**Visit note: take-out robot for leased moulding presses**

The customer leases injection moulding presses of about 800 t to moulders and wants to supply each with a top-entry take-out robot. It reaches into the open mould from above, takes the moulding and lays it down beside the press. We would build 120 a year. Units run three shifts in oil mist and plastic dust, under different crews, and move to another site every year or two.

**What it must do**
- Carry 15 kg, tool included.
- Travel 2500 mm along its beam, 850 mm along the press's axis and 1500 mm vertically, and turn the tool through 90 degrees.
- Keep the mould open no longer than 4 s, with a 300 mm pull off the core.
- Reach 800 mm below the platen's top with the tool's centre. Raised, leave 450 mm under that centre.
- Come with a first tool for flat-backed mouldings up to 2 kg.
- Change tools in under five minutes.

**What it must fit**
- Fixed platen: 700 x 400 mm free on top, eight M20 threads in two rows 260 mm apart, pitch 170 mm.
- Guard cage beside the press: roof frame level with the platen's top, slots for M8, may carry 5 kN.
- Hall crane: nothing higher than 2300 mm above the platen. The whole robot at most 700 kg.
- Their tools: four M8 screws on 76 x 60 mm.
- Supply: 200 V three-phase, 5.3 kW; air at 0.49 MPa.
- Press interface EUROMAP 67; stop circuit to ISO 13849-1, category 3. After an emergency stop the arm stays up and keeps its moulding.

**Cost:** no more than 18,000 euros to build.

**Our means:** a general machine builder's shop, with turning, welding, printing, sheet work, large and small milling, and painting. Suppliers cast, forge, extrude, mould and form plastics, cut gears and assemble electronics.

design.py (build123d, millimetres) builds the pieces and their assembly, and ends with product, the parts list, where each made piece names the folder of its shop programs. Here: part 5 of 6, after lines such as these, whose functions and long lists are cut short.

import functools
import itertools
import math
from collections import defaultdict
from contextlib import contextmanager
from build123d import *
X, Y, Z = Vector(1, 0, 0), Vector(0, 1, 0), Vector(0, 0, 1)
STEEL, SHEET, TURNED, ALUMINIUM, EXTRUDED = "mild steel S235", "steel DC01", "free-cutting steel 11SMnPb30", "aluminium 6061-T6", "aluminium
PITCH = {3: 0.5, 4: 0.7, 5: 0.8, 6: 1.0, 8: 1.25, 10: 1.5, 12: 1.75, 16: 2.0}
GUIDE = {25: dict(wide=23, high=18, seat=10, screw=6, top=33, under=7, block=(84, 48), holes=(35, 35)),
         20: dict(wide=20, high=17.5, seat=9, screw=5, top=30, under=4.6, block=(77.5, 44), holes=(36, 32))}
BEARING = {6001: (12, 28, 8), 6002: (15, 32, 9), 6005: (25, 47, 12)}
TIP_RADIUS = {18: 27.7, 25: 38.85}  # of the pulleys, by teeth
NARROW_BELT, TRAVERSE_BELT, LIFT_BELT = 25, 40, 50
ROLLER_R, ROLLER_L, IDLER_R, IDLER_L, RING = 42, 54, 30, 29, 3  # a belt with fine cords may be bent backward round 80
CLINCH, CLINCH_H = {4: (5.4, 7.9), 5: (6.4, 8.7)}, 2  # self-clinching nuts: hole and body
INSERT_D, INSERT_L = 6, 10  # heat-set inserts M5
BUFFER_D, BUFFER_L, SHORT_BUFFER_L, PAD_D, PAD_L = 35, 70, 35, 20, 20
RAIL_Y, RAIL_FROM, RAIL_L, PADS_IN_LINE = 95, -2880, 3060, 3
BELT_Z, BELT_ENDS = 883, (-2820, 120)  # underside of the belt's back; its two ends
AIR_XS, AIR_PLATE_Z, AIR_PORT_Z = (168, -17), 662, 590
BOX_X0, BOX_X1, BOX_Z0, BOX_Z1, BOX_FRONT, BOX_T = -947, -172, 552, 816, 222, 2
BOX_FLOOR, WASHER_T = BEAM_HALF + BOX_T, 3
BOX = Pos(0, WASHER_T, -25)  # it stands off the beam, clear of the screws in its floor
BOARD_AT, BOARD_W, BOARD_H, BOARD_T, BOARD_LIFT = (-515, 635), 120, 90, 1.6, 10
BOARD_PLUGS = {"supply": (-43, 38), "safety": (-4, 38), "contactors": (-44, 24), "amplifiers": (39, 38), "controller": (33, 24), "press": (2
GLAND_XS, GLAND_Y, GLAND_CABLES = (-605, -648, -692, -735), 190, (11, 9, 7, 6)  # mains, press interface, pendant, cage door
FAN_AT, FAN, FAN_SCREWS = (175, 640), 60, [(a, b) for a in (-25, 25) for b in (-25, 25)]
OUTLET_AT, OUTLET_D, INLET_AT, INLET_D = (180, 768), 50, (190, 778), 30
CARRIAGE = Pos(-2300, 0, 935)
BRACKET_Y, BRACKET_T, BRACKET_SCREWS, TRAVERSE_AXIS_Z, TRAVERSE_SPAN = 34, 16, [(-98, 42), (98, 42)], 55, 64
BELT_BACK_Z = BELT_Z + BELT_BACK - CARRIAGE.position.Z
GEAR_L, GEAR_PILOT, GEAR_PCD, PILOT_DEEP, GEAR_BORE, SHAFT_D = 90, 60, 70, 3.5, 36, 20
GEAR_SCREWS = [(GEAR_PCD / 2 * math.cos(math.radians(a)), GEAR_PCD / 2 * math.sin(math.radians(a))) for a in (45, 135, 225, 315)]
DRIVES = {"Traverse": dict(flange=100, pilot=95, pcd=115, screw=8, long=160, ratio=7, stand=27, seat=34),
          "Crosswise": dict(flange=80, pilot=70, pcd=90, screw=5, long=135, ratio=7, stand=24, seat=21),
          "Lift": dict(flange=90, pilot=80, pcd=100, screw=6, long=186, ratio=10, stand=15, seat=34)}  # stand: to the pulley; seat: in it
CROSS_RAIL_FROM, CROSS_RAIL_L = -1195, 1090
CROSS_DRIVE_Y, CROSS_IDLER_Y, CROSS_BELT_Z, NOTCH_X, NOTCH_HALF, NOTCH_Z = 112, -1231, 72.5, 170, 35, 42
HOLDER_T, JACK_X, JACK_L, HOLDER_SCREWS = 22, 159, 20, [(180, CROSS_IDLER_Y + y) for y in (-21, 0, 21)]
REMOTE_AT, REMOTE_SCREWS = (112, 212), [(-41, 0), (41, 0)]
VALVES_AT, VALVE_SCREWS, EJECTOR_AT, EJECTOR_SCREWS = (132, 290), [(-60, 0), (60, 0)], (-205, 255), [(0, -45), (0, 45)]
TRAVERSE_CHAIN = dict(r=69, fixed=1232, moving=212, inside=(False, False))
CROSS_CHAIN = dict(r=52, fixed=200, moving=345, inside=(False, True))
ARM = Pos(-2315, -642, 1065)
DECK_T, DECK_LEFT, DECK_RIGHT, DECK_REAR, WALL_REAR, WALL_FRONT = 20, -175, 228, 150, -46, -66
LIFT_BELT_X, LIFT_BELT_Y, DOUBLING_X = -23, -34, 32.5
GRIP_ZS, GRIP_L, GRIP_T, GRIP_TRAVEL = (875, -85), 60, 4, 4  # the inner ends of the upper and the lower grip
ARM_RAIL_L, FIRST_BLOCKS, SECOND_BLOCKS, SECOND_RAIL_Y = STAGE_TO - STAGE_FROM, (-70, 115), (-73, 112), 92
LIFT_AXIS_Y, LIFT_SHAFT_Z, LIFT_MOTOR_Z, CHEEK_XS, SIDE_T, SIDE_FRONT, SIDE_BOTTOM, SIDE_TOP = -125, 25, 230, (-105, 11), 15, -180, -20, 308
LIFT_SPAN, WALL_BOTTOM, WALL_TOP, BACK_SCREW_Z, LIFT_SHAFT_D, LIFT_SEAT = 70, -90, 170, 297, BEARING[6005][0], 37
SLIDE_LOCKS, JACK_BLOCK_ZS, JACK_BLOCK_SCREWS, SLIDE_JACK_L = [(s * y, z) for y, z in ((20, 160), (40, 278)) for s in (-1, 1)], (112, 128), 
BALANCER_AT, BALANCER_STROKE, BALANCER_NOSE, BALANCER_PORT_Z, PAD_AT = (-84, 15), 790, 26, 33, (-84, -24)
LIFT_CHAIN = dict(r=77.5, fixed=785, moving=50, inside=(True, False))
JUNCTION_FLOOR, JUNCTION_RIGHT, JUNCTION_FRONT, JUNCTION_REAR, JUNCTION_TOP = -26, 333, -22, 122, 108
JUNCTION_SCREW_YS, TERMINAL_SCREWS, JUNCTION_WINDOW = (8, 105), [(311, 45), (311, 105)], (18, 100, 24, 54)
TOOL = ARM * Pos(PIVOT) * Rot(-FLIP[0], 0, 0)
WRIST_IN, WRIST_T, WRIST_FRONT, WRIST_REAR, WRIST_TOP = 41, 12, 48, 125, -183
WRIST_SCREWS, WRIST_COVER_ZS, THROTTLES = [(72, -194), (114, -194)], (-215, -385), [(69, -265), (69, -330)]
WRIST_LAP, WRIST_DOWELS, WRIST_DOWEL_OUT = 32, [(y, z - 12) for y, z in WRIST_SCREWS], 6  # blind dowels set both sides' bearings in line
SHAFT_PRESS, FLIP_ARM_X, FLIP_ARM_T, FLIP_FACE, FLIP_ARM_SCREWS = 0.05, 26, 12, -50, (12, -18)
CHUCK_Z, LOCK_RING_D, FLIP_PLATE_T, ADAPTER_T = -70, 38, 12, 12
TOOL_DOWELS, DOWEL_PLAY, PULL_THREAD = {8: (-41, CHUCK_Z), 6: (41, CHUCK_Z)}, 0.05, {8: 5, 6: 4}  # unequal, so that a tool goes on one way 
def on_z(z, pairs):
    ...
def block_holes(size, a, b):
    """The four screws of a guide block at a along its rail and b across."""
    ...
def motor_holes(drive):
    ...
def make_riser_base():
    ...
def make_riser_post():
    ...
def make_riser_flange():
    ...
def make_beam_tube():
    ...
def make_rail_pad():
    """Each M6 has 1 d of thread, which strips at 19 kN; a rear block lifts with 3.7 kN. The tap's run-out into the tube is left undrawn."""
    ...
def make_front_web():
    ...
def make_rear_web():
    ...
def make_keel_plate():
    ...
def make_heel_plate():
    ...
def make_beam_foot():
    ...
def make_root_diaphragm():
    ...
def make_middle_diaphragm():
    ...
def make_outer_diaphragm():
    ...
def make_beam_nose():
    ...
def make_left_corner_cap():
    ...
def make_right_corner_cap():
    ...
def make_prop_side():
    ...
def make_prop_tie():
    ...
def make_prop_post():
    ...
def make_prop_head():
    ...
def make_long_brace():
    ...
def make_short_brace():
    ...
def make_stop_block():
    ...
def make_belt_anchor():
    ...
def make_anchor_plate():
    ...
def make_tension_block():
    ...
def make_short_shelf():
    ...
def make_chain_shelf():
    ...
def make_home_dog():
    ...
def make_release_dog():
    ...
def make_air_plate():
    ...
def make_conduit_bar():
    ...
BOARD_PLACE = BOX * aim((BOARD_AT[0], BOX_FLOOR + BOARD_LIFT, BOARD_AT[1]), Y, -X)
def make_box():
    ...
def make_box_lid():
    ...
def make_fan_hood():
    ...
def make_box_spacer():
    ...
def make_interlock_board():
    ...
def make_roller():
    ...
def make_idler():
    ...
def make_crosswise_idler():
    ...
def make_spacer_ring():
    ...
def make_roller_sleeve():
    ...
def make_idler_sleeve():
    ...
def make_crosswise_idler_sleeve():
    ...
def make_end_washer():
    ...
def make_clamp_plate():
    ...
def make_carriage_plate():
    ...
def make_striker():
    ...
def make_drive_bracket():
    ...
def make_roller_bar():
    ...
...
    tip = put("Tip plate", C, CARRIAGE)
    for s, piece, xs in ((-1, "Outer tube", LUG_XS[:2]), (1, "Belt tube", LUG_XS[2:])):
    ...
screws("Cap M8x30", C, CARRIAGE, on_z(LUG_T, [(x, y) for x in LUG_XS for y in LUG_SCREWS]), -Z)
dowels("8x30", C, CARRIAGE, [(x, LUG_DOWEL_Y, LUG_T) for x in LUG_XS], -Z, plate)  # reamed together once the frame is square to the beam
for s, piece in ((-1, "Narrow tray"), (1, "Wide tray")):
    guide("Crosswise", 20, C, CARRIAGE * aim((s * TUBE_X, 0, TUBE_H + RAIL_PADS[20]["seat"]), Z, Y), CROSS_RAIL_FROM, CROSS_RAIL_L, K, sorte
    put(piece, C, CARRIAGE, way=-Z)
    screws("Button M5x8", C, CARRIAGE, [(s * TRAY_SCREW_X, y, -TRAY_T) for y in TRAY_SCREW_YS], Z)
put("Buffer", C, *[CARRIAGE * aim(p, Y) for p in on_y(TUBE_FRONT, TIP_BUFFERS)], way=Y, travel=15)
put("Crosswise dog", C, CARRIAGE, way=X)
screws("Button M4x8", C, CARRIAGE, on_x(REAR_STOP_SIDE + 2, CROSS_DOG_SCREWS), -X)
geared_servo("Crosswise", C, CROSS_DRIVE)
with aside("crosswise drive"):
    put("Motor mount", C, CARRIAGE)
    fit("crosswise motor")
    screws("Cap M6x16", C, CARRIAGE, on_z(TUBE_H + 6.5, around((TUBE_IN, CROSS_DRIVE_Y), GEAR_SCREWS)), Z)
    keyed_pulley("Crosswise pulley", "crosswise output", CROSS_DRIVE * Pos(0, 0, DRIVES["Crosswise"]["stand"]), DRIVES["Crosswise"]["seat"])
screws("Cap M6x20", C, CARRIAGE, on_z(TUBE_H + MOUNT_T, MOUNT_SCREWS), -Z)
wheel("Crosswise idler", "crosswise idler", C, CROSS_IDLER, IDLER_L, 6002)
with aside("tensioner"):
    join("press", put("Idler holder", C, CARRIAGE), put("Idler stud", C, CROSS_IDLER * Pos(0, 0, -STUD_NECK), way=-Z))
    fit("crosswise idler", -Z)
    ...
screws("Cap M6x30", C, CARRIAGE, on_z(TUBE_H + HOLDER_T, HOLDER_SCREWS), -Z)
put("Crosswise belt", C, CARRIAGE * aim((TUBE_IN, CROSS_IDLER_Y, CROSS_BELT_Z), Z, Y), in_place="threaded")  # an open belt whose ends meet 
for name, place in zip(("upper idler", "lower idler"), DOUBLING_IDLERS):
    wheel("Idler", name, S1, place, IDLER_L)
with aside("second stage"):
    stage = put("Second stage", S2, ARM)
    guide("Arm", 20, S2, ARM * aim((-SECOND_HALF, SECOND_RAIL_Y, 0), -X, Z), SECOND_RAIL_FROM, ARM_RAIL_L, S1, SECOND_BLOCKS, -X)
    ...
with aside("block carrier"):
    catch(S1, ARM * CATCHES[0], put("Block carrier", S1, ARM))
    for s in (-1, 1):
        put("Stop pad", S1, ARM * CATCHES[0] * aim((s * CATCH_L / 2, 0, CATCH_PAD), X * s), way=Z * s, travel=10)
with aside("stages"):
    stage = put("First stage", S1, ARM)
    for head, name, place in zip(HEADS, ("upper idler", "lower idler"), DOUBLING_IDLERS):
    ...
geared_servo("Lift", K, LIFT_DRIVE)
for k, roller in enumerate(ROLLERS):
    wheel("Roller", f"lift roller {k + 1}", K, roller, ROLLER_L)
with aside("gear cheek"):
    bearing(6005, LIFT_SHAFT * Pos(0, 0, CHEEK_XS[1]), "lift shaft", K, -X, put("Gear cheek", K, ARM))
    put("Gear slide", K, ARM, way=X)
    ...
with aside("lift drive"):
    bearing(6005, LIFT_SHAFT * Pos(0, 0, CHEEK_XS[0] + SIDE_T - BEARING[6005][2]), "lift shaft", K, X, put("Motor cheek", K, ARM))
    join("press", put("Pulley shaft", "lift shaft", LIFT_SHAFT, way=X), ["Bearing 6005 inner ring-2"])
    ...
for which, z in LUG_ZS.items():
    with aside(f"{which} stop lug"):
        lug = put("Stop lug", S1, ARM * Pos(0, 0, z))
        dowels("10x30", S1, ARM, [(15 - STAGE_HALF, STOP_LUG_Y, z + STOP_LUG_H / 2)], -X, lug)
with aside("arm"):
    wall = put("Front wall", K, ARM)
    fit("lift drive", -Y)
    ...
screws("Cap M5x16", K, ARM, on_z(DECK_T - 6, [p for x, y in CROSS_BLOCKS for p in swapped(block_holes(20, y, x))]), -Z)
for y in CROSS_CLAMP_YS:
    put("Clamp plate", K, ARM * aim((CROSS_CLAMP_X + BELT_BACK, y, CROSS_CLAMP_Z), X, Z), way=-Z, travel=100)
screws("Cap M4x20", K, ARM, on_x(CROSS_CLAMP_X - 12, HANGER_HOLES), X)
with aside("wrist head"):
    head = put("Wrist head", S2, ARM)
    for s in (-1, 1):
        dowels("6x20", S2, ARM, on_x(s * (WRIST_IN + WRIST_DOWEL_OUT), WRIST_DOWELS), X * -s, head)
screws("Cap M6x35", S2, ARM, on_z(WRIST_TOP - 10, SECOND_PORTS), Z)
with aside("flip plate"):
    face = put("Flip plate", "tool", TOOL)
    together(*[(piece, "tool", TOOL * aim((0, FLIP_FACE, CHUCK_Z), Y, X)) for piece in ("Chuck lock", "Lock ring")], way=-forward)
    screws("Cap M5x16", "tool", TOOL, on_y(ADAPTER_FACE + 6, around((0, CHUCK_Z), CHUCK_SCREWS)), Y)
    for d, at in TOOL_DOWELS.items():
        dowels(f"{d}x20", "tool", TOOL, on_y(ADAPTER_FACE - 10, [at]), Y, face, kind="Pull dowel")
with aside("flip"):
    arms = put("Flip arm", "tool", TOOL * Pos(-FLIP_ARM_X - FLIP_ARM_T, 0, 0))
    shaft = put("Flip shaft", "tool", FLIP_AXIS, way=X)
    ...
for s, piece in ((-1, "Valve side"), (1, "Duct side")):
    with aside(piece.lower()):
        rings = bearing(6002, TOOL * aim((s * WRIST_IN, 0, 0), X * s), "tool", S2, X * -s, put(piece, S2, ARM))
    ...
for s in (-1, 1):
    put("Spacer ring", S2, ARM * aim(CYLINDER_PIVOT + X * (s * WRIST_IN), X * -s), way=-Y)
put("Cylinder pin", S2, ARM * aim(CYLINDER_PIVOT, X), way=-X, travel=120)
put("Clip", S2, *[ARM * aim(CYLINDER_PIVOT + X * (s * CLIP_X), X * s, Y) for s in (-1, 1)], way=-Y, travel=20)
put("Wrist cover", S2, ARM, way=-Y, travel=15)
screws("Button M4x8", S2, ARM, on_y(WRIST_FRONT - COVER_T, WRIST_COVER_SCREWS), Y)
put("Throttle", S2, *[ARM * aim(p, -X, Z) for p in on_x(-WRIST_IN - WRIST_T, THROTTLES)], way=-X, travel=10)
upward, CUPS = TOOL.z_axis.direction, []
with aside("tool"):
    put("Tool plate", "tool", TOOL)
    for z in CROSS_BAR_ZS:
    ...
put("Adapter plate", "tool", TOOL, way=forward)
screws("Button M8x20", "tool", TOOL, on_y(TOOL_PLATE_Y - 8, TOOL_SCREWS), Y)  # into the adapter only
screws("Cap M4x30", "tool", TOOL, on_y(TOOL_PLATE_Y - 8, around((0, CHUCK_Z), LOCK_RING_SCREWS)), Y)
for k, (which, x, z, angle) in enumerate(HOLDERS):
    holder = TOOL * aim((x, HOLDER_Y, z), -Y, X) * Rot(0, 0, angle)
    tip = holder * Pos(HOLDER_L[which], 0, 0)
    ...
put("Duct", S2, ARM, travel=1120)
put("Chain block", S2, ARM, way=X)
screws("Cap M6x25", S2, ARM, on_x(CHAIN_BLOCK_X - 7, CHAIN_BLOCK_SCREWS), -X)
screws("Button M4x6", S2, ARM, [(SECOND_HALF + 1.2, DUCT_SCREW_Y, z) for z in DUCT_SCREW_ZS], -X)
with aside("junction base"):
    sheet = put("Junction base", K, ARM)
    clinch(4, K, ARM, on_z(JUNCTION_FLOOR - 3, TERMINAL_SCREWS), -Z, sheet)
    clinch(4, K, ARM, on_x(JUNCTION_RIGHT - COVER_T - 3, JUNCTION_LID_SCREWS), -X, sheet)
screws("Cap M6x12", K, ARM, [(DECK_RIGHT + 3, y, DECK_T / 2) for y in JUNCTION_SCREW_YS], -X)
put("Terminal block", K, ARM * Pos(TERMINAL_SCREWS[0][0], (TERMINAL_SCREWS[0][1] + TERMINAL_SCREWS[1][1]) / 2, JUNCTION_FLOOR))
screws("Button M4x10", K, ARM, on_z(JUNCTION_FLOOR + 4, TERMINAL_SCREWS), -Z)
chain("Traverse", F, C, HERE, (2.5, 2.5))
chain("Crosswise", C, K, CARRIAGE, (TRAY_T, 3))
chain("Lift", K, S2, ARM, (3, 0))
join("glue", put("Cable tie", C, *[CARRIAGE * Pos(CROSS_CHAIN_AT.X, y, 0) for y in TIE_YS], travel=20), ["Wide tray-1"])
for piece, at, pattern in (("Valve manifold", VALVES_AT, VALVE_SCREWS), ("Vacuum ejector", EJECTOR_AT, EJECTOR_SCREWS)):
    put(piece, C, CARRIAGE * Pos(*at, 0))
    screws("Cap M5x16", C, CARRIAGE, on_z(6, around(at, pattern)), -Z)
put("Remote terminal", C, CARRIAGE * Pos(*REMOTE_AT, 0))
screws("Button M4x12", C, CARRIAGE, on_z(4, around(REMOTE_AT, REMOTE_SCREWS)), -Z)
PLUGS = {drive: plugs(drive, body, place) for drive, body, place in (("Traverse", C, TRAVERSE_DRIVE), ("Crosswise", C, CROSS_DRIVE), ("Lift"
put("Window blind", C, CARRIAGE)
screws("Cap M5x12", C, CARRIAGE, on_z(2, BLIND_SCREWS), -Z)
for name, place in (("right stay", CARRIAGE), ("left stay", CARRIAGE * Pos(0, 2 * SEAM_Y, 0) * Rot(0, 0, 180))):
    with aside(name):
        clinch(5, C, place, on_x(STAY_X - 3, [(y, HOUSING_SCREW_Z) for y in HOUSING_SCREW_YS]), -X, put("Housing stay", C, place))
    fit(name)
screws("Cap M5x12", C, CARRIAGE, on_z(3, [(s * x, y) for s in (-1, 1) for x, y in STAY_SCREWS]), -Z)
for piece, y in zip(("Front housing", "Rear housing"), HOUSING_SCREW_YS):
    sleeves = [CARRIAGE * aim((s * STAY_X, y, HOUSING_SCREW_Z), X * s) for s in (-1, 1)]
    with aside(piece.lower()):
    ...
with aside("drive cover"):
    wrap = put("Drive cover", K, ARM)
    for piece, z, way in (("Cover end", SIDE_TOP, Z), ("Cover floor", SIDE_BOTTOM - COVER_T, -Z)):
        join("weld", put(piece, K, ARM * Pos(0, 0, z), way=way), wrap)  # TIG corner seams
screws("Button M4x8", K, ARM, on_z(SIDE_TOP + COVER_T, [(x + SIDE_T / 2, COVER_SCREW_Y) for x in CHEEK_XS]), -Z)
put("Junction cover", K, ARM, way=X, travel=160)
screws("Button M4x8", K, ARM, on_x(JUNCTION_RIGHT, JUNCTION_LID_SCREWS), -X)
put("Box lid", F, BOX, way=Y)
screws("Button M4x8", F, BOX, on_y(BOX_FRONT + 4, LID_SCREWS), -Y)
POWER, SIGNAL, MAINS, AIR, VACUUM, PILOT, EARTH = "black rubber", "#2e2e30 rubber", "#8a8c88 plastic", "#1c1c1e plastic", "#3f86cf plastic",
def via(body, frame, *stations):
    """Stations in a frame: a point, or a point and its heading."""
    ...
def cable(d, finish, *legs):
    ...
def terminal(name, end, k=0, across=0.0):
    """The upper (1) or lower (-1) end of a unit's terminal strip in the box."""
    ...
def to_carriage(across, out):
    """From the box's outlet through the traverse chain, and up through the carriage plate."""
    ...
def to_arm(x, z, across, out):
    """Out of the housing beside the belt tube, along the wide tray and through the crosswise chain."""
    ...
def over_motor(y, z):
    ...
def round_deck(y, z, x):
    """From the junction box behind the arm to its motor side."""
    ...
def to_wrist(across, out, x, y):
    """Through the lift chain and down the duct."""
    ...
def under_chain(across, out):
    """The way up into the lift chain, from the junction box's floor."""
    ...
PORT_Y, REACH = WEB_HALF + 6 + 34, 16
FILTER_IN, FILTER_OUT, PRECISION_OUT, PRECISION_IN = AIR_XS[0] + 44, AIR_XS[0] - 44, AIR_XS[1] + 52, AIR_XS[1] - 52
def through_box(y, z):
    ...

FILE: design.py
cable(12, "#4b4e4c plastic", via(F, HERE, ((-160, 112, 665), Vector(1, 0, -1)), (-40, 109, 550), (140, 120, 433), (205, 138, 475), ((FILTER_IN, PORT_Y, AIR_PORT_Z - REACH), Z)))
cable(12, AIR, via(F, HERE, ((FILTER_OUT, PORT_Y, AIR_PORT_Z - REACH), -Z), ((25, PORT_Y + 5, 457), -X), ((PRECISION_IN, PORT_Y, AIR_PORT_Z - REACH), Z)))
cable(12, AIR, via(F, HERE, ((FILTER_OUT, PORT_Y, AIR_PORT_Z + REACH), Z), (40, 175, 730)), through_box(196.5, 802), to_carriage(18, -5),
      via(C, CARRIAGE, (-128, 258, 88), ((-70, 272, 128), X), ((20, 278, 128), X), ((VALVES_AT[0] - 46, 278, 62), -Z)))
cable(12, AIR, via(F, HERE, ((PRECISION_OUT, PORT_Y, AIR_PORT_Z + REACH), Z), (-25, 165, 720)), through_box(183.5, 802), to_carriage(2, -5), over_motor(227, 132), to_arm(240, 7, -3, 2.5),
      via(K, ARM, (280, 35, 18)), round_deck(136, 44, -182), via(K, ARM, ((-134, BALANCER_AT[1], BALANCER_PORT_Z), X), ((BALANCER_AT[0] - 25, BALANCER_AT[1], BALANCER_PORT_Z), X)))

# From the valves to the wrist: flip out and in, tool lock, vacuum
VALVE_Y = VALVES_AT[1] - 42
for k, (y, z) in enumerate(THROTTLES):
    x = -WRIST_IN - WRIST_T - 14
    cable(6, (AIR, PILOT)[k], via(C, CARRIAGE, ((VALVES_AT[0] + 36 - 24 * k, VALVE_Y, 45), -Y), (205, 195, 40 + 8 * k)), to_arm(228, 10 + 8 * k, 20 - 12 * k, -6), via(K, ARM, (262 + 6 * k, 32, 2)), under_chain(-18 + 9 * k, 4), to_wrist(-18 + 9 * k, 4, 60, 60 + 9 * k),
          via(S2, ARM, (68, 108, -212 - 8 * k), ((35, 135, -222 - 8 * k), -X), ((-45, 135, -220 - 8 * k), -X), (x - 14 - 4 * k, 105, z + 52), ((x, y, z + 12), -Z)))
    cable(4, AIR, via(S2, ARM, ((7 - WRIST_IN, y - 9, z), -Y), ((-20, 51.5, z + (3, -5)[k]), X)), via("flip cylinder", ARM, (((-5, 61, z + 6), (-5, 75, z - 12))[k], Y)))
cable(6, AIR, via(C, CARRIAGE, ((VALVES_AT[0] - 12, VALVE_Y, 45), -Y), (200, 190, 56)), to_arm(228, 26, -4, -6), via(K, ARM, (278, 32, 2)), under_chain(0, 4), to_wrist(0, 4, 60, 79),
      via(S2, ARM, (66, 105, -400)), via("tool", TOOL, (85, 5, -75), ((32, FLIP_FACE + 25, CHUCK_Z), -X)))
cable(6, AIR, via(C, CARRIAGE, ((VALVES_AT[0] - 36, VALVE_Y, 45), -Y), (78, 218, 95), ((0, 240, 146), -X), (-150, 242, 130), ((EJECTOR_AT[0], EJECTOR_AT[1] - 8, 55), -Z)))
cable(6, VACUUM, via(C, CARRIAGE, ((EJECTOR_AT[0], EJECTOR_AT[1] - 26, 55), Z)), over_motor(212, 145), to_arm(228, 34, -16, -6), via(K, ARM, (272, 30, 10)), under_chain(9, 4), to_wrist(9, 4, 74, 60),
      via(S2, ARM, (80, 58, -290)), via("tool", TOOL, (150, -62, 25)), via("tool", MANIFOLD, ((0, 12, 40), -Z), ((0, 12, 10), -Z)))
BIGHTS = ([(112, -138, 25), (75, -168, -15), (-5, -145, -52), (-37, -115, -24)], [(130, -108, 32), (178, -130, -55), (125, -160, -118), (45, -150, -75), (26, -114, -22)],
          [(108, -128, -95), (62, -160, -80), (-2, -140, -52), (-10, -113, -84)], [(104, -126, -130), (100, -142, -195), (72, -138, -218), (48, -115, -215)])
for cup, (x, s), bight in zip(CUPS, ((-6.5, 1), (6.5, 1), (6.5, -1), (-6.5, -1)), BIGHTS):
    cable(6, VACUUM, via("tool", MANIFOLD, ((x, s * 10, 8), Y * s), ((x, s * 24, 8), Y * s)), via("tool", TOOL, *bight), via("tool", cup, ((20, 0, 10), -X), ((7, 0, 10), -X)))

# Signals: the controller's bus and the two hard-wired switches end at the remote terminal, which serves valves, ejector and junction box
BLOCK_X, BLOCK_TOP = TERMINAL_SCREWS[0][0] - 2, JUNCTION_FLOOR + 30


def at_remote(k, way=-Z):
    return via(C, CARRIAGE, ((REMOTE_AT[0] + 15 + 9 * (k % 2), REMOTE_AT[1] - 11 + 11 * (k // 2), 30), way))


cable(8, SIGNAL, via(F, BOX, (terminal("Motion controller", 1), Z), ((-600, 170, 800), -X), ((-850, 168, 790), -X)), to_carriage(0, 5),
      via(C, CARRIAGE, (-132, 228, 110), ((-60, 250, 160), X), ((60, 244, 160), X), (120, 226, 95)), at_remote(4))
cable(8, SIGNAL, at_remote(1, Z), via(C, CARRIAGE, (165, 200, 82), (225, 186, 72)), to_arm(240, 27, -18, 4), via(K, ARM, ((BLOCK_X, 53, JUNCTION_FLOOR + 18), Y)))
cable(6, SIGNAL, at_remote(5, Z), via(C, CARRIAGE, (146, 234, 88), ((VALVES_AT[0] + 14, 262, 62), -Z)))
cable(6, SIGNAL, via(K, ARM, ((BLOCK_X, 86, BLOCK_TOP), Z)), under_chain(18, 4), to_wrist(18, 4, 74, 79), via(S2, ARM, (66, 118, -262), (30, 140, -290)), via("flip cylinder", CYLINDER, ((0, 35, -100), -Z)))
cable(4, SIGNAL, via(C, CARRIAGE, ((EJECTOR_AT[0], EJECTOR_AT[1] + 18, 90), Z), ((-120, 285, 150), X), ((50, 284, 145), X), (104, 226, 90)), at_remote(2))
for k, (switch, way) in enumerate(zip(TRAVERSE_SWITCHES.values(), ([(48, 138, -42), (33, 146, -38)], [(70, 138, -34), (40, 132, -30), (25, 146, -30)]))):
    cable(4, SIGNAL, via(C, CARRIAGE * switch, ((34, 0, 5), X)), via(C, CARRIAGE, *way, (31 - 6 * k, 195, -30), (31 - 6 * k, 270, -30), ((30 - 5 * k, 304, -10), Z), (56, 306, 14 + 5 * k), (62, 262, 22 + 5 * k), (88, 214 - 8 * k, 46)), at_remote(3 - 3 * k))
cable(4, SIGNAL, via(K, ARM * ARM_SWITCHES[0], ((34, 0, 5), X)), via(K, ARM, (22, 160, 73), (70, 148, 66), (150, 122, 58), (DECK_RIGHT, 92, 32), (285, 80, 30), ((BLOCK_X, 76, BLOCK_TOP), -Z)))
cable(4, SIGNAL, via(K, ARM * ARM_SWITCHES[1], ((34, 0, 5), X)), via(K, ARM, (190, 150, 44), (172, 122, 48), (200, 98, 46), (DECK_RIGHT, 94, 44), (290, 72, 36), ((BLOCK_X, 68, BLOCK_TOP), -Z)))


# In the box; the mains, the press's interface, the pendant and the cage door's switch end below the glands
def at_board(which, leaving=False):
    return via(F, BOARD_PLACE, ((*BOARD_PLUGS[which], 12), Z if leaving else -Z))


def from_gland(k):
    return via(F, BOX, ((GLAND_XS[k] + 130, GLAND_Y + 10, 455), -X), ((GLAND_XS[k], GLAND_Y, BOX_Z0 - 32), Z), ((GLAND_XS[k], GLAND_Y, BOX_Z0 + 6), Z))


def link(d, finish, start, leaves, *rest):
    *between, end, arrives = rest
    cable(d, finish, via(F, BOX, (start, leaves), *between, (end, arrives)))


MAINS_SPLIT = (-360, 210, 672)

cable(GLAND_CABLES[0], MAINS, from_gland(0), via(F, BOX, (-578, 205, 602), (-470, 208, 660), (MAINS_SPLIT, X), (-305, 205, 676), (terminal("Breaker", -1), Z)))
cable(GLAND_CABLES[1], MAINS, from_gland(1), via(F, BOX, (-628, 184, 584), (-575, 180, 596)), at_board("press"))
cable(GLAND_CABLES[2], MAINS, from_gland(2), via(F, BOX, (-670, 172, 582), (-560, 172, 580)), at_board("pendant"))
cable(GLAND_CABLES[3], SIGNAL, from_gland(3), via(F, BOX, (-712, 164, 582), (-600, 162, 584)), at_board("door"))
BARREL = (11, 0, 2.7)
cable(4, EARTH, via(F, BOX, (MAINS_SPLIT, X), (-290, 180, 676), (-232, 142, 668)), via(F, PLACES["Earth lug M4"][0], (BARREL, -X)))
cable(4, EARTH, via(F, PLACES["Earth lug M4"][1], (BARREL, X)), via(F, PLACES["Earth lug M6"][0], (BARREL, -X)))
link(8, POWER, terminal("Breaker", 1, 0, 4), Z, (-255, 210, 794), (-226, 208, 745), (-250, 208, 684), terminal("Contactor", 1, 1), -Z)
link(8, POWER, terminal("Contactor", -1, 1), -Z, ((-290, 200, 568), -X), terminal("Contactor", -1), Z)
link(8, POWER, terminal("Contactor", 1), Z, (-342, 196, 660), (-360, 198, 615), ((-388, 186, 566), -X), terminal("Line filter", -1), Z)
link(8, POWER, terminal("Line filter", 1), Z, ((-446, 192, 664), -X), (-560, 216, 615), ((-645, 216, 578), -X), terminal("Servo amplifier", -1, 2, 4), Z)
for k in (1, 2):
    at = terminal("Servo amplifier", -1, k, -4)
    link(8, POWER, at, -Z, ((at.X - 50, at.Y, 570), -X), terminal("Servo amplifier", -1, k - 1, 4), Z)
    at = terminal("Servo amplifier", 0.35, k, -9)  # the DC link
    link(6, POWER, at, -X, ((at.X - 45, at.Y + 1, at.Z), -X), terminal("Servo amplifier", 0.35, k - 1, 9), -X)
link(5, POWER, terminal("Breaker", 1, 0, -5), Z, ((-360, 196, 794), -X), terminal("Power supply", 1), -Z)
link(4, SIGNAL, terminal("Power supply", -1, 0, -5), -Z, ((-480, 178, 690), -X), terminal("Motion controller", -1, 0, 7), Z)
link(4, SIGNAL, terminal("Power supply", -1, 0, 5), -Z, (-390, 186, 676), (-250, 160, 677), Vector(BOX_X1 - BOX_T - 12, 160, FAN_AT[1] + FAN / 2), -Z)
link(4, POWER, terminal("Servo amplifier", 0.6, 2) + Y * 2, -X, (-712, 203, 730), (-735, 196, 756), (-770, 168, 758), terminal("Braking resistor", -1), Z)
for k in range(3):
    at = terminal("Servo amplifier", 0, k) + Y * 3
    link(3, SIGNAL, terminal("Motion controller", 0) + Vector(0, 3, 6 * k - 6), Y, (-588, 205, 722 - 5 * k), ((-650, 214, 700 - 6 * k), -X), at + Y * 2, -X)
    at = terminal("Servo amplifier", -0.5, k) + Y * 3  # safe torque off; the third lead has the brake's pair too
    cable(4, SIGNAL, at_board("amplifiers", True), via(F, BOX, (-572, 190, 674 - 4 * k), ((-612, 216, 662 - 5 * k), -X), ((at.X + 30, 216, 662 - 5 * k), -X), (at, -Y)))
cable(4, SIGNAL, via(F, BOX, (terminal("Power supply", -1), -Z), (-445, 178, 676)), at_board("supply"))
cable(7, SIGNAL, at_board("safety", True), via(F, BOX, (-490, 186, 682), (-440, 196, 683), (-365, 196, 680), (terminal("Safety relay", -1), Z)))
for k in range(2):
    at = terminal("Contactor", 1, k, -7)
    cable(4, SIGNAL, at_board("contactors", True), via(F, BOX, (-452, 180, 662), (-400, 190, 655), ((at.X - 22, 211, 662), X), (at, -Z)))
cable(5, SIGNAL, at_board("controller", True), via(F, BOX, (-549, 172, 684), (terminal("Motion controller", -1, 0, -7), Z)))
cable(5, SIGNAL, at_board("press", True), via(F, BOX, (-534, 184, 640), (-548, 184, 690), (terminal("Motion controller", -1), Z)))  # the cores of the press's handshake
cable(4, SIGNAL, at_board("pendant", True), via(F, BOX, ((-520, 180, 630), Z), (-532, 192, 705), (terminal("Motion controller", -0.5, 0, 7) + Y * 3, -Y)))  # the cores of the pendant's supply and data

CREAM, BLUE, YELLOW, BLACK = "#e6e3d8 paint", "#8fb2dc paint", "#e2a612 paint", "#1d1d20 paint"
LID_PILLAR = BOX_FRONT + 2.5 - BOX_FLOOR


def each(piece, shape):
    return [place * shape for place in PLACES[piece]]


def made(material, finish, *names):
    return {name: {"folder": name.lower().replace(" ", "_"), "material": material, "finish": finish} for name in names}


def bought(name, material, finish, grams=None, threads=(), **more):
    return {"bought": name, "material": material, "finish": finish, **({"grams": grams} if grams else {}), **({"threads": list(threads)} if threads else {}), **more}


def thread(male, d, points, way, length, pitch=None):
    return [{"male": male, "d": d, "pitch": pitch or PITCH[d], "from": list(Vector(p)), "to": list(Vector(p) + way * length)} for p in points]


def linear_guide(name, size, length, grams):
    unit, g = f"ball guide size {size}, rail {length} with two sealed blocks", GUIDE[size]
    return {f"{name} rail": bought(unit, "steel", "steel"),
            f"{name} block": bought(unit, "steel", "blackened steel", grams, thread(False, g["screw"], on_z(g["top"], block_holes(size, 0, 0)), -Z, 8))}


def servo_drive(drive, motor, grams):
    d = DRIVES[drive]
    gear = f"planetary gearbox size 80, {d['ratio']}:1, 4 kN radial load, lip seals, for a {d['flange']} flange"
    end, sockets = d["stand"] + d["seat"] - 0.5, [(0, -d["flange"] / 2 - 12, z - d["long"]) for z in SERVO_PLUGS]
    return {f"{drive} servo": bought(motor, "aluminium", BLACK, round(0.75 * grams), thread(False, 20, sockets, Y, 8, 1.5)), f"{drive} servo rotor": bought(motor, "steel", "steel", round(0.25 * grams)),
            f"{drive} gearhead": bought(gear, "steel", "dark grey paint", 1700, thread(False, 6, on_z(0, GEAR_SCREWS), -Z, 14) + thread(False, d["screw"], on_z(-GEAR_L, motor_holes(drive)), Z, 18)),
            f"{drive} gear input": bought(gear, "steel", "steel", 280), f"{drive} gear output": bought(gear, "steel", "steel", 720, thread(False, 6, [(0, 0, end)], -Z, 15))}


def joint(name, kind, on, moves, place, axis=None, **more):
    return {"name": name, "type": kind, "on": on, "moves": moves, "at": list(place.position), "axis": list(place.z_axis.direction if axis is None else axis), **more}


def spinner(name, on, piece, k=0):
    return joint(name, "hinge", on, name, PLACES[piece][k])


ORIGIN, BELT, FITTING, URETHANE = [(0, 0, 0)], "#cfc9a8 plastic", "black plastic", "#d9cfae plastic"
BALANCER = f"air cylinder 32 x {BALANCER_STROKE}, low friction, nose mounting, with breather"  # nose M26x1.5, rod M10x1.25, port G1/8
PATCHED = [f"Button screw M{size}" for size in ("4x6", "4x8", "4x10", "5x8", "5x10", "5x12", "6x12")] + [f"Cap screw M{size}" for size in ("5x12", "6x12", "6x16", "8x16")]  # too short to keep their preload by stretch
PATCH = " with nylon locking patch, DIN 267-28"


def wrist_dowel_holes(*sides, inward=False):
    """Close positions, from the face where head and side plate meet."""
    x = WRIST_IN + (-3 if inward else 3)
    return {"general": "ISO 2768-mK", "datums": [[sides[0] * WRIST_IN, (WRIST_FRONT + WRIST_REAR) / 2, WRIST_TOP - WRIST_LAP / 2], [sides[0] * x, *WRIST_DOWELS[0]]],
            "features": [{"at": [s * x, y, z], "d": 6, "size": "H7", "position": 0.02} for s in sides for y, z in WRIST_DOWELS]}
TOOL_LOCK = "ball lock for tools with its ring, 64 round, 2.3 kN, closed by spring and opened by air"

if __name__ == "__main__":
    assembly = Compound(children=[
        PLACES["Riser base"][0] * make_riser_base(),  # Riser base-1
        *each("Riser post", make_riser_post()),  # Riser post
        PLACES["Riser flange"][0] * make_riser_flange(),  # Riser flange-1
        PLACES["Beam tube"][0] * make_beam_tube(),  # Beam tube-1
        PLACES["Rear web"][0] * make_rear_web(),  # Rear web-1
        PLACES["Root diaphragm"][0] * make_root_diaphragm(),  # Root diaphragm-1
        PLACES["Middle diaphragm"][0] * make_middle_diaphragm(),  # Middle diaphragm-1
        PLACES["Outer diaphragm"][0] * make_outer_diaphragm(),  # Outer diaphragm-1
        PLACES["Heel plate"][0] * make_heel_plate(),  # Heel plate-1
        PLACES["Beam foot"][0] * make_beam_foot(),  # Beam foot-1
        PLACES["Keel plate"][0] * make_keel_plate(),  # Keel plate-1
        PLACES["Front web"][0] * make_front_web(),  # Front web-1
        *each("Beam nose", make_beam_nose()),  # Beam nose
        *each("Rail pad", make_rail_pad()),  # Rail pad
        *each("Prop side", make_prop_side()),  # Prop side
        PLACES["Prop tie"][0] * make_prop_tie(),  # Prop tie-1
        *each("Prop post", make_prop_post()),  # Prop post
        *each("Prop head", make_prop_head()),  # Prop head
        PLACES["Long brace"][0] * make_long_brace(),  # Long brace-1
        PLACES["Short brace"][0] * make_short_brace(),  # Short brace-1
        *each("Traverse rail", make_rail(25, RAIL_L)),  # Traverse rail
        *each("Traverse block", make_guide_block(25)),  # Traverse block
        *each("Stop block", make_stop_block()),  # Stop block
        *each("Buffer", make_buffer(BUFFER_D, BUFFER_L, 8, 12)),  # Buffer
        *each("Tube plug", make_tube_plug()),  # Tube plug
        *each("Left corner cap", make_left_corner_cap()),  # Left corner cap
        *each("Insert", make_insert()),  # Insert
        *each("Right corner cap", make_right_corner_cap()),  # Right corner cap
        *each("Short shelf", make_short_shelf()),  # Short shelf
        *each("Chain shelf", make_chain_shelf()),  # Chain shelf
        PLACES["Home dog"][0] * make_home_dog(),  # Home dog-1
        PLACES["Release dog"][0] * make_release_dog(),  # Release dog-1
        PLACES["Zone magnet"][0] * make_magnet(),  # Zone magnet-1
        PLACES["Conduit bar"][0] * make_conduit_bar(),  # Conduit bar-1
        *each("Air plate", make_air_plate()),  # Air plate
        PLACES["Filter regulator"][0] * make_filter_regulator(),  # Filter regulator-1
        PLACES["Filter regulator knob"][0] * make_air_knob(),  # Filter regulator knob-1
        PLACES["Precision regulator"][0] * make_precision_regulator(),  # Precision regulator-1
        PLACES["Precision regulator knob"][0] * make_air_knob(),  # Precision regulator knob-1
        PLACES["Air tee"][0] * make_tee(),  # Air tee-1
        *each("Air elbow", make_elbow(13.2, 9, 22, 12)),  # Air elbow
        *each("Box spacer", make_box_spacer()),  # Box spacer
        *each("End washer", make_end_washer()),  # End washer
        PLACES["Box"][0] * make_box(),  # Box-1
        *each("Clinch nut M4", make_clinch_nut(4)),  # Clinch nut M4
        PLACES["Earth lug M6"][0] * make_earth_lug(6),  # Earth lug M6-1
        PLACES["Fan"][0] * make_fan(),  # Fan-1
        PLACES["Fan hood"][0] * make_fan_hood(),  # Fan hood-1
        PLACES["Large grommet"][0] * make_grommet(OUTLET_D),  # Large grommet-1
        PLACES["Small grommet"][0] * make_grommet(INLET_D),  # Small grommet-1
        PLACES["Gland 11"][0] * make_gland(11),  # Gland 11-1
        PLACES["Gland 9"][0] * make_gland(9),  # Gland 9-1
        PLACES["Gland 7"][0] * make_gland(7),  # Gland 7-1
        PLACES["Gland 6"][0] * make_gland(6),  # Gland 6-1
        *each("Gland nut", make_nut(24, 20, 6)),  # Gland nut
        *each("Servo amplifier", make_module("Servo amplifier")),  # Servo amplifier
        PLACES["Motion controller"][0] * make_module("Motion controller"),  # Motion controller-1
        PLACES["Braking resistor"][0] * make_module("Braking resistor"),  # Braking resistor-1
        PLACES["Power supply"][0] * make_module("Power supply"),  # Power supply-1
        PLACES["Line filter"][0] * make_module("Line filter"),  # Line filter-1
        PLACES["Breaker"][0] * make_module("Breaker"),  # Breaker-1
        *each("Contactor", make_module("Contactor")),  # Contactor
        PLACES["Safety relay"][0] * make_module("Safety relay"),  # Safety relay-1
        *each("Lock washer", make_lock_washer()),  # Lock washer
        *each("Earth lug M4", make_earth_lug(4)),  # Earth lug M4
        *each("Board pillar", make_pillar(BOARD_LIFT)),  # Board pillar
        PLACES["Interlock board"][0] * make_interlock_board(),  # Interlock board-1
        *each("Lid pillar", make_pillar(LID_PILLAR)),  # Lid pillar
        PLACES["Traverse gearhead"][0] * make_gearhead("Traverse"),  # Traverse gearhead-1
        PLACES["Traverse gear input"][0] * make_gear_input(),  # Traverse gear input-1
        PLACES["Traverse gear output"][0] * make_gear_output("Traverse"),  # Traverse gear output-1
        PLACES["Traverse servo"][0] * make_servo("Traverse"),  # Traverse servo-1
        PLACES["Traverse servo rotor"][0] * make_servo_rotor("Traverse"),  # Traverse servo rotor-1
        *each("Roller", make_roller()),  # Roller
        *each("Bearing 6001 inner ring", make_inner_ring(6001)),  # Bearing 6001 inner ring
        *each("Bearing 6001 outer ring", make_outer_ring(6001)),  # Bearing 6001 outer ring
        *each("Roller sleeve", make_roller_sleeve()),  # Roller sleeve
        PLACES["Drive bracket"][0] * make_drive_bracket(),  # Drive bracket-1
        PLACES["Traverse pulley"][0] * make_pulley(25, TRAVERSE_BELT, DRIVES["Traverse"]["seat"]),  # Traverse pulley-1
        *each("Spacer ring", make_spacer_ring()),  # Spacer ring
        PLACES["Roller bar"][0] * make_roller_bar(),  # Roller bar-1
        *each("Shoulder screw 80", make_shoulder_screw(80)),  # Shoulder screw 80
        PLACES["Switch bracket"][0] * make_switch_bracket(),  # Switch bracket-1
        PLACES["Zone switch"][0] * make_switch(),  # Zone switch-1
        *each("Proximity switch", make_switch()),  # Proximity switch
        PLACES["Carriage plate"][0] * make_carriage_plate(),  # Carriage plate-1
        *each("Striker", make_striker()),  # Striker
        PLACES["Chain arm"][0] * make_chain_arm(),  # Chain arm-1
        *each("Belt anchor", make_belt_anchor()),  # Belt anchor
        PLACES["Traverse belt"][0] * make_open_belt(BELT_ENDS[1] - BELT_ENDS[0], TRAVERSE_BELT),  # Traverse belt-1
        PLACES["Traverse belt bight"][0] * make_belt_bight(TRAVERSE_AXIS_Z - BELT_BACK_Z, TRAVERSE_SPAN, TRAVERSE_BELT),  # Traverse belt bight-1
        *each("Anchor plate", make_anchor_plate()),  # Anchor plate
        *each("Tension block", make_tension_block()),  # Tension block
        PLACES["Tip plate"][0] * make_tip_plate(),  # Tip plate-1
        PLACES["Outer tube"][0] * make_outer_tube(),  # Outer tube-1
        *each("Tube lug", make_tube_lug()),  # Tube lug
        PLACES["Belt tube"][0] * make_belt_tube(),  # Belt tube-1
        *each("Crosswise pad", make_crosswise_pad()),  # Crosswise pad
        *each("Crosswise rail", make_rail(20, CROSS_RAIL_L)),  # Crosswise rail
        *each("Crosswise block", make_guide_block(20)),  # Crosswise block
        PLACES["Narrow tray"][0] * make_narrow_tray(),  # Narrow tray-1
        *each("Transport foot", make_transport_foot()),  # Transport foot
        PLACES["Wide tray"][0] * make_wide_tray(),  # Wide tray-1
        PLACES["Crosswise dog"][0] * make_crosswise_dog(),  # Crosswise dog-1
        PLACES["Crosswise gearhead"][0] * make_gearhead("Crosswise"),  # Crosswise gearhead-1
        PLACES["Crosswise gear input"][0] * make_gear_input(),  # Crosswise gear input-1
        PLACES["Crosswise gear output"][0] * make_gear_output("Crosswise"),  # Crosswise gear output-1
        PLACES["Crosswise servo"][0] * make_servo("Crosswise"),  # Crosswise servo-1
        PLACES["Crosswise servo rotor"][0] * make_servo_rotor("Crosswise"),  # Crosswise servo rotor-1
        PLACES["Motor mount"][0] * make_motor_mount(),  # Motor mount-1
        PLACES["Crosswise pulley"][0] * make_pulley(18, NARROW_BELT, DRIVES["Crosswise"]["seat"]),  # Crosswise pulley-1
        *each("Idler", make_idler()),  # Idler
        *each("Idler sleeve", make_idler_sleeve()),  # Idler sleeve
        PLACES["Idler holder"][0] * make_idler_holder(),  # Idler holder-1
        PLACES["Idler stud"][0] * make_idler_stud(),  # Idler stud-1
        PLACES["Crosswise idler"][0] * make_crosswise_idler(),  # Crosswise idler-1
        PLACES["Crosswise idler sleeve"][0] * make_crosswise_idler_sleeve(),  # Crosswise idler sleeve-1
        PLACES["Jack screw"][0] * make_set_screw(JACK_L),  # Jack screw-1
        PLACES["Crosswise belt"][0] * make_endless_belt(CROSS_DRIVE_Y - CROSS_IDLER_Y, TIP_RADIUS[18], TIP_RADIUS[18], [(0, 1), (1, 1)]),  # Crosswise belt-1
        PLACES["Second stage"][0] * make_second_stage(),  # Second stage-1
        *each("Arm rail", make_rail(20, ARM_RAIL_L)),  # Arm rail
        *each("Arm block", make_guide_block(20)),  # Arm block
        PLACES["Stage lid"][0] * make_stage_lid(),  # Stage lid-1
        PLACES["First stage"][0] * make_first_stage(),  # First stage-1
        *each("Stage head", make_stage_head()),  # Stage head

        PLACES["Doubling belt"][0] * make_endless_belt(IDLER_ZS[0] - IDLER_ZS[1], IDLER_R, IDLER_R, [(0, -1), (1, -1)]),  # Doubling belt-1
        *each("Clamp plate", make_clamp_plate()),  # Clamp plate
        PLACES["Clamp block"][0] * make_clamp_block(),  # Clamp block-1
        PLACES["Belt puller"][0] * make_belt_puller(),  # Belt puller-1
        PLACES["Arm dog"][0] * make_arm_dog(),  # Arm dog-1
        PLACES["Arm switch bracket"][0] * make_arm_switch_bracket(),  # Arm switch bracket-1
        PLACES["Clamp spacer"][0] * make_clamp_spacer(),  # Clamp spacer-1
        PLACES["Block carrier"][0] * make_block_carrier(),  # Block carrier-1
        PLACES["Guide wall"][0] * make_guide_wall(),  # Guide wall-1
        PLACES["Lift gearhead"][0] * make_gearhead("Lift"),  # Lift gearhead-1
        PLACES["Lift gear input"][0] * make_gear_input(),  # Lift gear input-1
        PLACES["Lift gear output"][0] * make_gear_output("Lift"),  # Lift gear output-1
        PLACES["Lift servo"][0] * make_servo("Lift"),  # Lift servo-1
        PLACES["Lift servo rotor"][0] * make_servo_rotor("Lift"),  # Lift servo rotor-1
        PLACES["Gear cheek"][0] * make_gear_cheek(),  # Gear cheek-1
        PLACES["Gear slide"][0] * make_gear_slide(),  # Gear slide-1
        PLACES["Jack block"][0] * make_jack_block(),  # Jack block-1
        PLACES["Slide jack"][0] * make_set_screw(SLIDE_JACK_L),  # Slide jack-1
        PLACES["Nut M6"][0] * make_nut(10, 6, 5.2),  # Nut M6-1
        *each("Bearing 6005 inner ring", make_inner_ring(6005)),  # Bearing 6005 inner ring
        *each("Bearing 6005 outer ring", make_outer_ring(6005)),  # Bearing 6005 outer ring
        PLACES["Motor cheek"][0] * make_motor_cheek(),  # Motor cheek-1
        PLACES["Pulley shaft"][0] * make_pulley_shaft(),  # Pulley shaft-1
        PLACES["Key 40"][0] * make_key(40),  # Key 40-1
        PLACES["Lift pulley"][0] * make_pulley(25, LIFT_BELT, bore=LIFT_SHAFT_D),  # Lift pulley-1
        *each("Shaft spacer", make_shaft_spacer()),  # Shaft spacer
        *each("Pin spacer", make_pin_spacer()),  # Pin spacer
        *each("Pin washer", make_pin_washer()),  # Pin washer
        *each("Roller pin", make_roller_pin()),  # Roller pin
        PLACES["Key 32"][0] * make_key(32),  # Key 32-1
        PLACES["Shaft pulley"][0] * make_pulley(25, TRAVERSE_BELT, LIFT_SEAT, LIFT_SHAFT_D),  # Shaft pulley-1
        PLACES["Transfer pulley"][0] * make_pulley(25, TRAVERSE_BELT, DRIVES["Lift"]["seat"]),  # Transfer pulley-1
        PLACES["Front wall"][0] * make_front_wall(),  # Front wall-1
        PLACES["Transfer belt"][0] * make_endless_belt(LIFT_MOTOR_Z - LIFT_SHAFT_Z, TIP_RADIUS[25], TIP_RADIUS[25], wide=TRAVERSE_BELT),  # Transfer belt-1
        PLACES["Cover back"][0] * make_cover_back(),  # Cover back-1
        *each("Gusset", make_gusset()),  # Gusset
        PLACES["Deck"][0] * make_deck(),  # Deck-1
        *each("Belt grip", make_belt_grip()),  # Belt grip
        PLACES["Lift belt"][0] * make_open_belt(GRIP_ZS[0] - GRIP_ZS[1] + 2 * GRIP_L, LIFT_BELT),  # Lift belt-1
        PLACES["Lift belt bight"][0] * make_belt_bight(LIFT_BELT_Y - LIFT_AXIS_Y, LIFT_SPAN, LIFT_BELT),  # Lift belt bight-1
        *each("Stop pad", make_buffer(PAD_D, PAD_L, 6, 8)),  # Stop pad
        *each("Short buffer", make_buffer(BUFFER_D, SHORT_BUFFER_L, 8, 9)),  # Short buffer
        *each("Catch lug", make_catch_lug()),  # Catch lug
        PLACES["Balancer"][0] * make_balancer(),  # Balancer-1
        PLACES["Balancer rod"][0] * make_balancer_rod(),  # Balancer rod-1
        PLACES["Balancer nut"][0] * make_nut(32, BALANCER_NOSE, 8),  # Balancer nut-1
        PLACES["Port fitting"][0] * make_port_fitting(),  # Port fitting-1
        PLACES["Floating joint"][0] * make_floating_joint(),  # Floating joint-1
        PLACES["Rod bracket"][0] * make_rod_bracket(),  # Rod bracket-1
        *each("Grip plate", make_grip_plate()),  # Grip plate
        PLACES["Top cap"][0] * make_top_cap(),  # Top cap-1
        PLACES["Bottom cap"][0] * make_bottom_cap(),  # Bottom cap-1
        *each("Stop lug", make_stop_lug()),  # Stop lug
        PLACES["Roller guard"][0] * make_roller_guard(),  # Roller guard-1
        PLACES["Belt hanger"][0] * make_belt_hanger(),  # Belt hanger-1
        PLACES["Wrist head"][0] * make_wrist_head(),  # Wrist head-1
        PLACES["Flip plate"][0] * make_flip_plate(),  # Flip plate-1
        PLACES["Chuck lock"][0] * make_chuck_lock(),  # Chuck lock-1
        PLACES["Lock ring"][0] * make_lock_ring(),  # Lock ring-1
        *each("Flip arm", make_flip_arm()),  # Flip arm
        PLACES["Flip shaft"][0] * make_flip_shaft(),  # Flip shaft-1
        PLACES["Crank pin"][0] * make_dowel(12, 70),  # Crank pin-1
        *each("Crank spacer", make_crank_spacer()),  # Crank spacer
        PLACES["Flip cylinder"][0] * make_flip_cylinder(),  # Flip cylinder-1
        PLACES["Flip rod"][0] * make_flip_rod(),  # Flip rod-1
        *each("Flip spacer", make_flip_spacer()),  # Flip spacer
        PLACES["Valve side"][0] * make_valve_side(),  # Valve side-1
        *each("Bearing 6002 inner ring", make_inner_ring(6002)),  # Bearing 6002 inner ring
        *each("Bearing 6002 outer ring", make_outer_ring(6002)),  # Bearing 6002 outer ring
        *each("Inner elbow", make_elbow(5, 5, 7, 4)),  # Inner elbow
        PLACES["Duct side"][0] * make_duct_side(),  # Duct side-1
        PLACES["Cylinder pin"][0] * make_cylinder_pin(),  # Cylinder pin-1
        *each("Clip", make_clip()),  # Clip
        PLACES["Wrist cover"][0] * make_wrist_cover(),  # Wrist cover-1
        *each("Throttle", make_elbow(5, 5, 14, 6)),  # Throttle
        PLACES["Tool plate"][0] * make_tool_plate(),  # Tool plate-1
        *each("Cross bar", make_cross_bar()),  # Cross bar
        *each("Slot nut", make_slot_nut()),  # Slot nut
        *each("Bar cap", make_bar_cap()),  # Bar cap
        *each("Long bar", make_long_bar()),  # Long bar
        PLACES["Vacuum manifold"][0] * make_manifold(),  # Vacuum manifold-1
        PLACES["Adapter plate"][0] * make_adapter_plate(),  # Adapter plate-1
        *each("Short holder", make_short_holder()),  # Short holder
        *each("Cup elbow", make_elbow(6, 14, 10, 6)),  # Cup elbow
        *each("Cup stem", make_cup_stem()),  # Cup stem
        *each("Suction cup", make_cup()),  # Suction cup
        *each("Long holder", make_long_holder()),  # Long holder
        PLACES["Duct"][0] * make_duct(),  # Duct-1
        PLACES["Chain block"][0] * make_chain_block(),  # Chain block-1
        PLACES["Junction base"][0] * make_junction_base(),  # Junction base-1
        PLACES["Terminal block"][0] * make_terminal_block(),  # Terminal block-1
        PLACES["Traverse chain"][0] * make_chain(TRAVERSE_CHAIN),  # Traverse chain-1
        *each("Nut M5", make_nut(8, 5, 4.7)),  # Nut M5
        PLACES["Crosswise chain"][0] * make_chain(CROSS_CHAIN),  # Crosswise chain-1
        PLACES["Lift chain"][0] * make_chain(LIFT_CHAIN),  # Lift chain-1
        PLACES["Valve manifold"][0] * make_valves(),  # Valve manifold-1
        PLACES["Vacuum ejector"][0] * make_ejector(),  # Vacuum ejector-1
        PLACES["Remote terminal"][0] * make_remote_terminal(),  # Remote terminal-1
        *each("Motor plug", make_plug()),  # Motor plug
        PLACES["Elbow plug"][0] * make_elbow_plug(),  # Elbow plug-1
        *each("Cable tie", make_cable_tie()),  # Cable tie
        PLACES["Window blind"][0] * make_window_blind(),  # Window blind-1
        *each("Housing stay", make_housing_stay()),  # Housing stay
        *each("Clinch nut M5", make_clinch_nut(5)),  # Clinch nut M5
        PLACES["Front housing"][0] * make_front_housing(),  # Front housing-1
        PLACES["Rear housing"][0] * make_rear_housing(),  # Rear housing-1
        *each("Housing sleeve", make_housing_sleeve()),  # Housing sleeve
        PLACES["Rear stop"][0] * make_rear_stop(),  # Rear stop-1
        PLACES["Drive cover"][0] * make_drive_cover(),  # Drive cover-1
        PLACES["Cover end"][0] * make_cover_end(),  # Cover end-1
        PLACES["Cover floor"][0] * make_cover_floor(),  # Cover floor-1
        PLACES["Junction cover"][0] * make_junction_cover(),  # Junction cover-1
        PLACES["Box lid"][0] * make_box_lid(),  # Box lid-1
        *each("Button screw M4x6", make_screw("Button", 4, 6)),  # Button screw M4x6
        *each("Button screw M4x8", make_screw("Button", 4, 8)),  # Button screw M4x8
        *each("Button screw M4x10", make_screw("Button", 4, 10)),  # Button screw M4x10
        *each("Button screw M4x12", make_screw("Button", 4, 12)),  # Button screw M4x12
        *each("Button screw M5x8", make_screw("Button", 5, 8)),  # Button screw M5x8
        *each("Button screw M5x10", make_screw("Button", 5, 10)),  # Button screw M5x10
        *each("Button screw M5x12", make_screw("Button", 5, 12)),  # Button screw M5x12
        *each("Button screw M5x20", make_screw("Button", 5, 20)),  # Button screw M5x20
        *each("Button screw M5x25", make_screw("Button", 5, 25)),  # Button screw M5x25
        *each("Button screw M6x12", make_screw("Button", 6, 12)),  # Button screw M6x12
        *each("Button screw M6x35", make_screw("Button", 6, 35)),  # Button screw M6x35
        *each("Button screw M8x20", make_screw("Button", 8, 20)),  # Button screw M8x20
        *each("Cap screw M3x8", make_screw("Cap", 3, 8)),  # Cap screw M3x8
        *each("Cap screw M3x16", make_screw("Cap", 3, 16)),  # Cap screw M3x16
        *each("Cap screw M4x16", make_screw("Cap", 4, 16)),  # Cap screw M4x16
        *each("Cap screw M4x20", make_screw("Cap", 4, 20)),  # Cap screw M4x20
        *each("Cap screw M4x30", make_screw("Cap", 4, 30)),  # Cap screw M4x30
        *each("Cap screw M5x12", make_screw("Cap", 5, 12)),  # Cap screw M5x12
        *each("Cap screw M5x16", make_screw("Cap", 5, 16)),  # Cap screw M5x16
        *each("Cap screw M5x20", make_screw("Cap", 5, 20)),  # Cap screw M5x20
        *each("Cap screw M5x25", make_screw("Cap", 5, 25)),  # Cap screw M5x25
        *each("Cap screw M6x12", make_screw("Cap", 6, 12)),  # Cap screw M6x12
        *each("Cap screw M6x16", make_screw("Cap", 6, 16)),  # Cap screw M6x16
        *each("Cap screw M6x20", make_screw("Cap", 6, 20)),  # Cap screw M6x20
        *each("Cap screw M6x25", make_screw("Cap", 6, 25)),  # Cap screw M6x25
        *each("Cap screw M6x30", make_screw("Cap", 6, 30)),  # Cap screw M6x30
        *each("Cap screw M6x35", make_screw("Cap", 6, 35)),  # Cap screw M6x35
        *each("Cap screw M6x40", make_screw("Cap", 6, 40)),  # Cap screw M6x40
        *each("Cap screw M6x45", make_screw("Cap", 6, 45)),  # Cap screw M6x45
        *each("Cap screw M6x100", make_screw("Cap", 6, 100)),  # Cap screw M6x100
        *each("Cap screw M8x16", make_screw("Cap", 8, 16)),  # Cap screw M8x16
        *each("Cap screw M8x25", make_screw("Cap", 8, 25)),  # Cap screw M8x25
        *each("Cap screw M8x30", make_screw("Cap", 8, 30)),  # Cap screw M8x30
        *each("Cap screw M8x35", make_screw("Cap", 8, 35)),  # Cap screw M8x35
        *each("Cap screw M8x40", make_screw("Cap", 8, 40)),  # Cap screw M8x40
        *each("Cap screw M8x50", make_screw("Cap", 8, 50)),  # Cap screw M8x50
        *each("Cap screw M8x60", make_screw("Cap", 8, 60)),  # Cap screw M8x60
        *each("Cap screw M8x70", make_screw("Cap", 8, 70)),  # Cap screw M8x70
        *each("Cap screw M16x40", make_screw("Cap", 16, 40)),  # Cap screw M16x40
        *each("Dowel 6x20", make_dowel(6, 20)),  # Dowel 6x20
        *each("Dowel 6x30", make_dowel(6, 30)),  # Dowel 6x30
        *each("Dowel 8x20", make_dowel(8, 20)),  # Dowel 8x20
        *each("Dowel 8x30", make_dowel(8, 30)),  # Dowel 8x30
        *each("Dowel 10x30", make_dowel(10, 30)),  # Dowel 10x30
        *each("Dowel 12x55", make_dowel(12, 55)),  # Dowel 12x55
        PLACES["Pull dowel 8x20"][0] * make_pull_dowel(8),  # Pull dowel 8x20-1
        PLACES["Pull dowel 6x20"][0] * make_pull_dowel(6),  # Pull dowel 6x20-1
    ])

    product = {
        "name": "Take-out robot for an injection moulding press",
        "yearly": 120,
        "pieces": {
        **made(STEEL, CREAM, "Riser base", "Riser post", "Riser flange", "Beam tube", "Rail pad", "Front web", "Rear web", "Keel plate", "Heel plate", "Beam foot", "Root diaphragm", "Middle diaphragm", "Outer diaphragm", "Beam nose", "Stop block", "Air plate", "Outer tube", "Belt tube", "Tube lug", "Tip plate", "Transport foot", "Idler holder", "Crosswise pad", "Rear stop"),
        **made(STEEL, YELLOW, "Prop side", "Prop tie", "Prop post", "Prop head", "Long brace", "Short brace"),
        **made("PA12", BLUE, "Left corner cap", "Right corner cap"),
        **made(STEEL, "zinc steel", "Belt anchor", "Anchor plate", "Tension block", "Clamp plate", "Grip plate", "Stop lug", "Catch lug", "Striker", "Jack block"),
        **made(STEEL, BLACK, "Conduit bar"),
        **made(SHEET, CREAM, "Short shelf", "Chain shelf", "Box", "Box lid", "Fan hood", "Window blind", "Chain arm", "Drive cover", "Cover end", "Cover floor", "Cover back", "Roller guard", "Junction base", "Junction cover", "Duct", "Wrist cover", "Arm dog"),
        **made(SHEET, "zinc steel", "Home dog", "Release dog", "Arm switch bracket", "Crosswise dog", "Housing stay", "Switch bracket"),
        **made(SHEET, BLUE, "Narrow tray", "Wide tray", "Top cap", "Bottom cap"),
        **made(ALUMINIUM, CREAM, "Carriage plate", "Deck", "Front wall", "Gusset", "Guide wall", "Motor cheek", "Gear cheek", "Stage lid", "Chain block", "Wrist head", "Valve side", "Duct side", "Rod bracket"),
        **made(ALUMINIUM, "aluminium", "Drive bracket", "Roller bar", "Motor mount", "Clamp spacer", "Belt hanger", "Stage head", "Belt grip", "Clamp block", "Flip arm", "Flip plate", "Adapter plate", "Tool plate", "Box spacer", "Idler", "Crosswise idler", "Roller", "Gear slide", "Belt puller"),
        **made(ALUMINIUM, BLACK, "Short holder", "Long holder", "Cup stem"),
        **made(EXTRUDED, CREAM, "First stage", "Second stage", "Block carrier"),
        **made(EXTRUDED, BLACK, "Cross bar", "Long bar"),
        **made(TURNED, "blackened steel", "Pin spacer", "Pin washer", "Spacer ring", "Roller sleeve", "Idler sleeve", "Crosswise idler sleeve", "End washer", "Shaft spacer", "Flip spacer", "Crank spacer"),
        **made("steel C45", "blackened steel", "Pulley shaft", "Flip shaft", "Cylinder pin", "Idler stud"),
        **made("alloy steel 42CrMo4", "blackened steel", "Roller pin"),
        **made("ABS", CREAM, "Front housing", "Rear housing"),
        **made("FR4", "green", "Interlock board"),
        **linear_guide("Traverse", 25, RAIL_L, 510), **linear_guide("Crosswise", 20, CROSS_RAIL_L, 300), **linear_guide("Arm", 20, ARM_RAIL_L, 300),
        **servo_drive("Traverse", "AC servo motor 200 V 1 kW 3.2 Nm 3000 rpm with absolute encoder", 4500),
        **servo_drive("Crosswise", "AC servo motor 200 V 750 W 2.4 Nm 3000 rpm with absolute encoder", 2900),
        **servo_drive("Lift", "AC servo motor 200 V 1.5 kW 4.8 Nm 3000 rpm with absolute encoder and 24 V 8 Nm spring brake", 5900),
        **{f"{name} pulley": bought(f"timing pulley AT10 in steel C45, {teeth} teeth, for belt {wide}, bore {bore} with keyway", "steel", "blackened steel")
           for name, teeth, wide, bore in (("Traverse", 25, TRAVERSE_BELT, SHAFT_D), ("Crosswise", 18, NARROW_BELT, SHAFT_D), ("Transfer", 25, TRAVERSE_BELT, SHAFT_D), ("Shaft", 25, TRAVERSE_BELT, LIFT_SHAFT_D), ("Lift", 25, LIFT_BELT, LIFT_SHAFT_D))},
        # Each open belt is one length; its straight run and the bight that travels with the drive are listed apart
        **{name: bought("toothed belt 40 AT10, open, fine steel cords", "TPU", "#8f9594 plastic") for name in ("Traverse belt", "Traverse belt bight")},
        **{name: bought("toothed belt 50 AT10, open, fine steel cords", "TPU", BELT) for name in ("Lift belt", "Lift belt bight")},
        "Crosswise belt": bought("toothed belt 25 AT10 x 2860, its ends clamped to the hanger", "TPU", "#d2bd7c plastic"),
        "Doubling belt": bought("toothed belt 25 AT10 x 2160, open, its ends clamped to the second stage", "TPU", "#d2c98c plastic"),
        "Transfer belt": bought("toothed belt 40 AT10 x 660, endless", "TPU", BELT),
        # A chain's links are stiff and hinge on one another
        **{f"{name} chain": bought(f"cable chain 56 x 26, {length} long, with dividers, end brackets and tie combs", "PA6", "#27272a plastic", grams, flexible=True) for name, length, grams in (("Traverse", 1660, 1050), ("Crosswise", 710, 450), ("Lift", 1080, 680))},
        **{f"Bearing {n} {ring} ring": {"bought": f"BEARING {n}"} for n in BEARING for ring in ("inner", "outer")},
        **{name: {"bought": f"{'ISO4762' if name.startswith('Cap') else 'ISO7380'} {name.split()[-1]}{PATCH * (name in PATCHED)}", "finish": "zinc steel"} for name in PLACES if name.startswith(("Cap screw", "Button screw"))},
        "Shoulder screw 80": bought("shoulder screw ISO 7379 12 x 80, M10", "steel", "blackened steel", threads=thread(True, 10, [(0, 0, -80)], -Z, 16)),
        **{f"Key {n}": bought(f"parallel key DIN 6885 A 8 x 7 x {n}", "steel", "steel") for n in LIFT_KEYS},
        **{name: {"bought": f"ISO2338 {name.split()[-1]}"} for name in PLACES if name.startswith("Dowel")},
        **{f"Pull dowel {d}x20": bought(f"hardened dowel ISO 8735 {d} x 20, with M{m} pull-out thread", "steel", "steel", threads=thread(False, m, ORIGIN, Z, d)) for d, m in PULL_THREAD.items()},
        "Crank pin": {"bought": "ISO2338 12x70"}, "Clip": {"bought": "DIN6799 10"}, **{f"Nut M{m}": {"bought": f"ISO4032 M{m}", "finish": "zinc steel"} for m in (5, 6)},

        "Jack screw": {"bought": f"ISO4026 M6x{JACK_L}"}, "Slide jack": {"bought": f"ISO4026 M6x{SLIDE_JACK_L}"}, "Insert": {"bought": f"INSERT M5x{INSERT_L}"}, **{f"Clinch nut M{m}": {"bought": f"CLINCH M{m}"} for m in CLINCH},
        **{f"Earth lug M{m}": bought(f"earth lug, ring terminal M{m} for 4 mm2", "copper", "zinc steel") for m in (4, 6)}, "Lock washer": bought("toothed lock washer DIN 6798 A M4", "steel", "zinc steel"),
        "Buffer": bought("urethane buffer 35 x 70, 90 Shore A, with M8 stud", "TPU", URETHANE, 95, thread(True, 8, ORIGIN, -Z, 12)),
        "Short buffer": bought("urethane buffer 35 x 35, 90 Shore A, with M8 stud", "TPU", URETHANE, 55, thread(True, 8, ORIGIN, -Z, 9)),
        "Stop pad": bought("urethane buffer 20 x 20, 90 Shore A, with M6 stud", "TPU", URETHANE, 15, thread(True, 6, ORIGIN, -Z, 8)),
        "Balancer": bought(BALANCER, "aluminium", "#c9c5ba paint", 930, thread(True, BALANCER_NOSE, [(0, 0, DECK_T)], -Z, DECK_T - NOSE_Z, 1.5) + thread(False, PORT_D, [(-17, 0, BALANCER_PORT_Z)], X, 8, 0.91)),
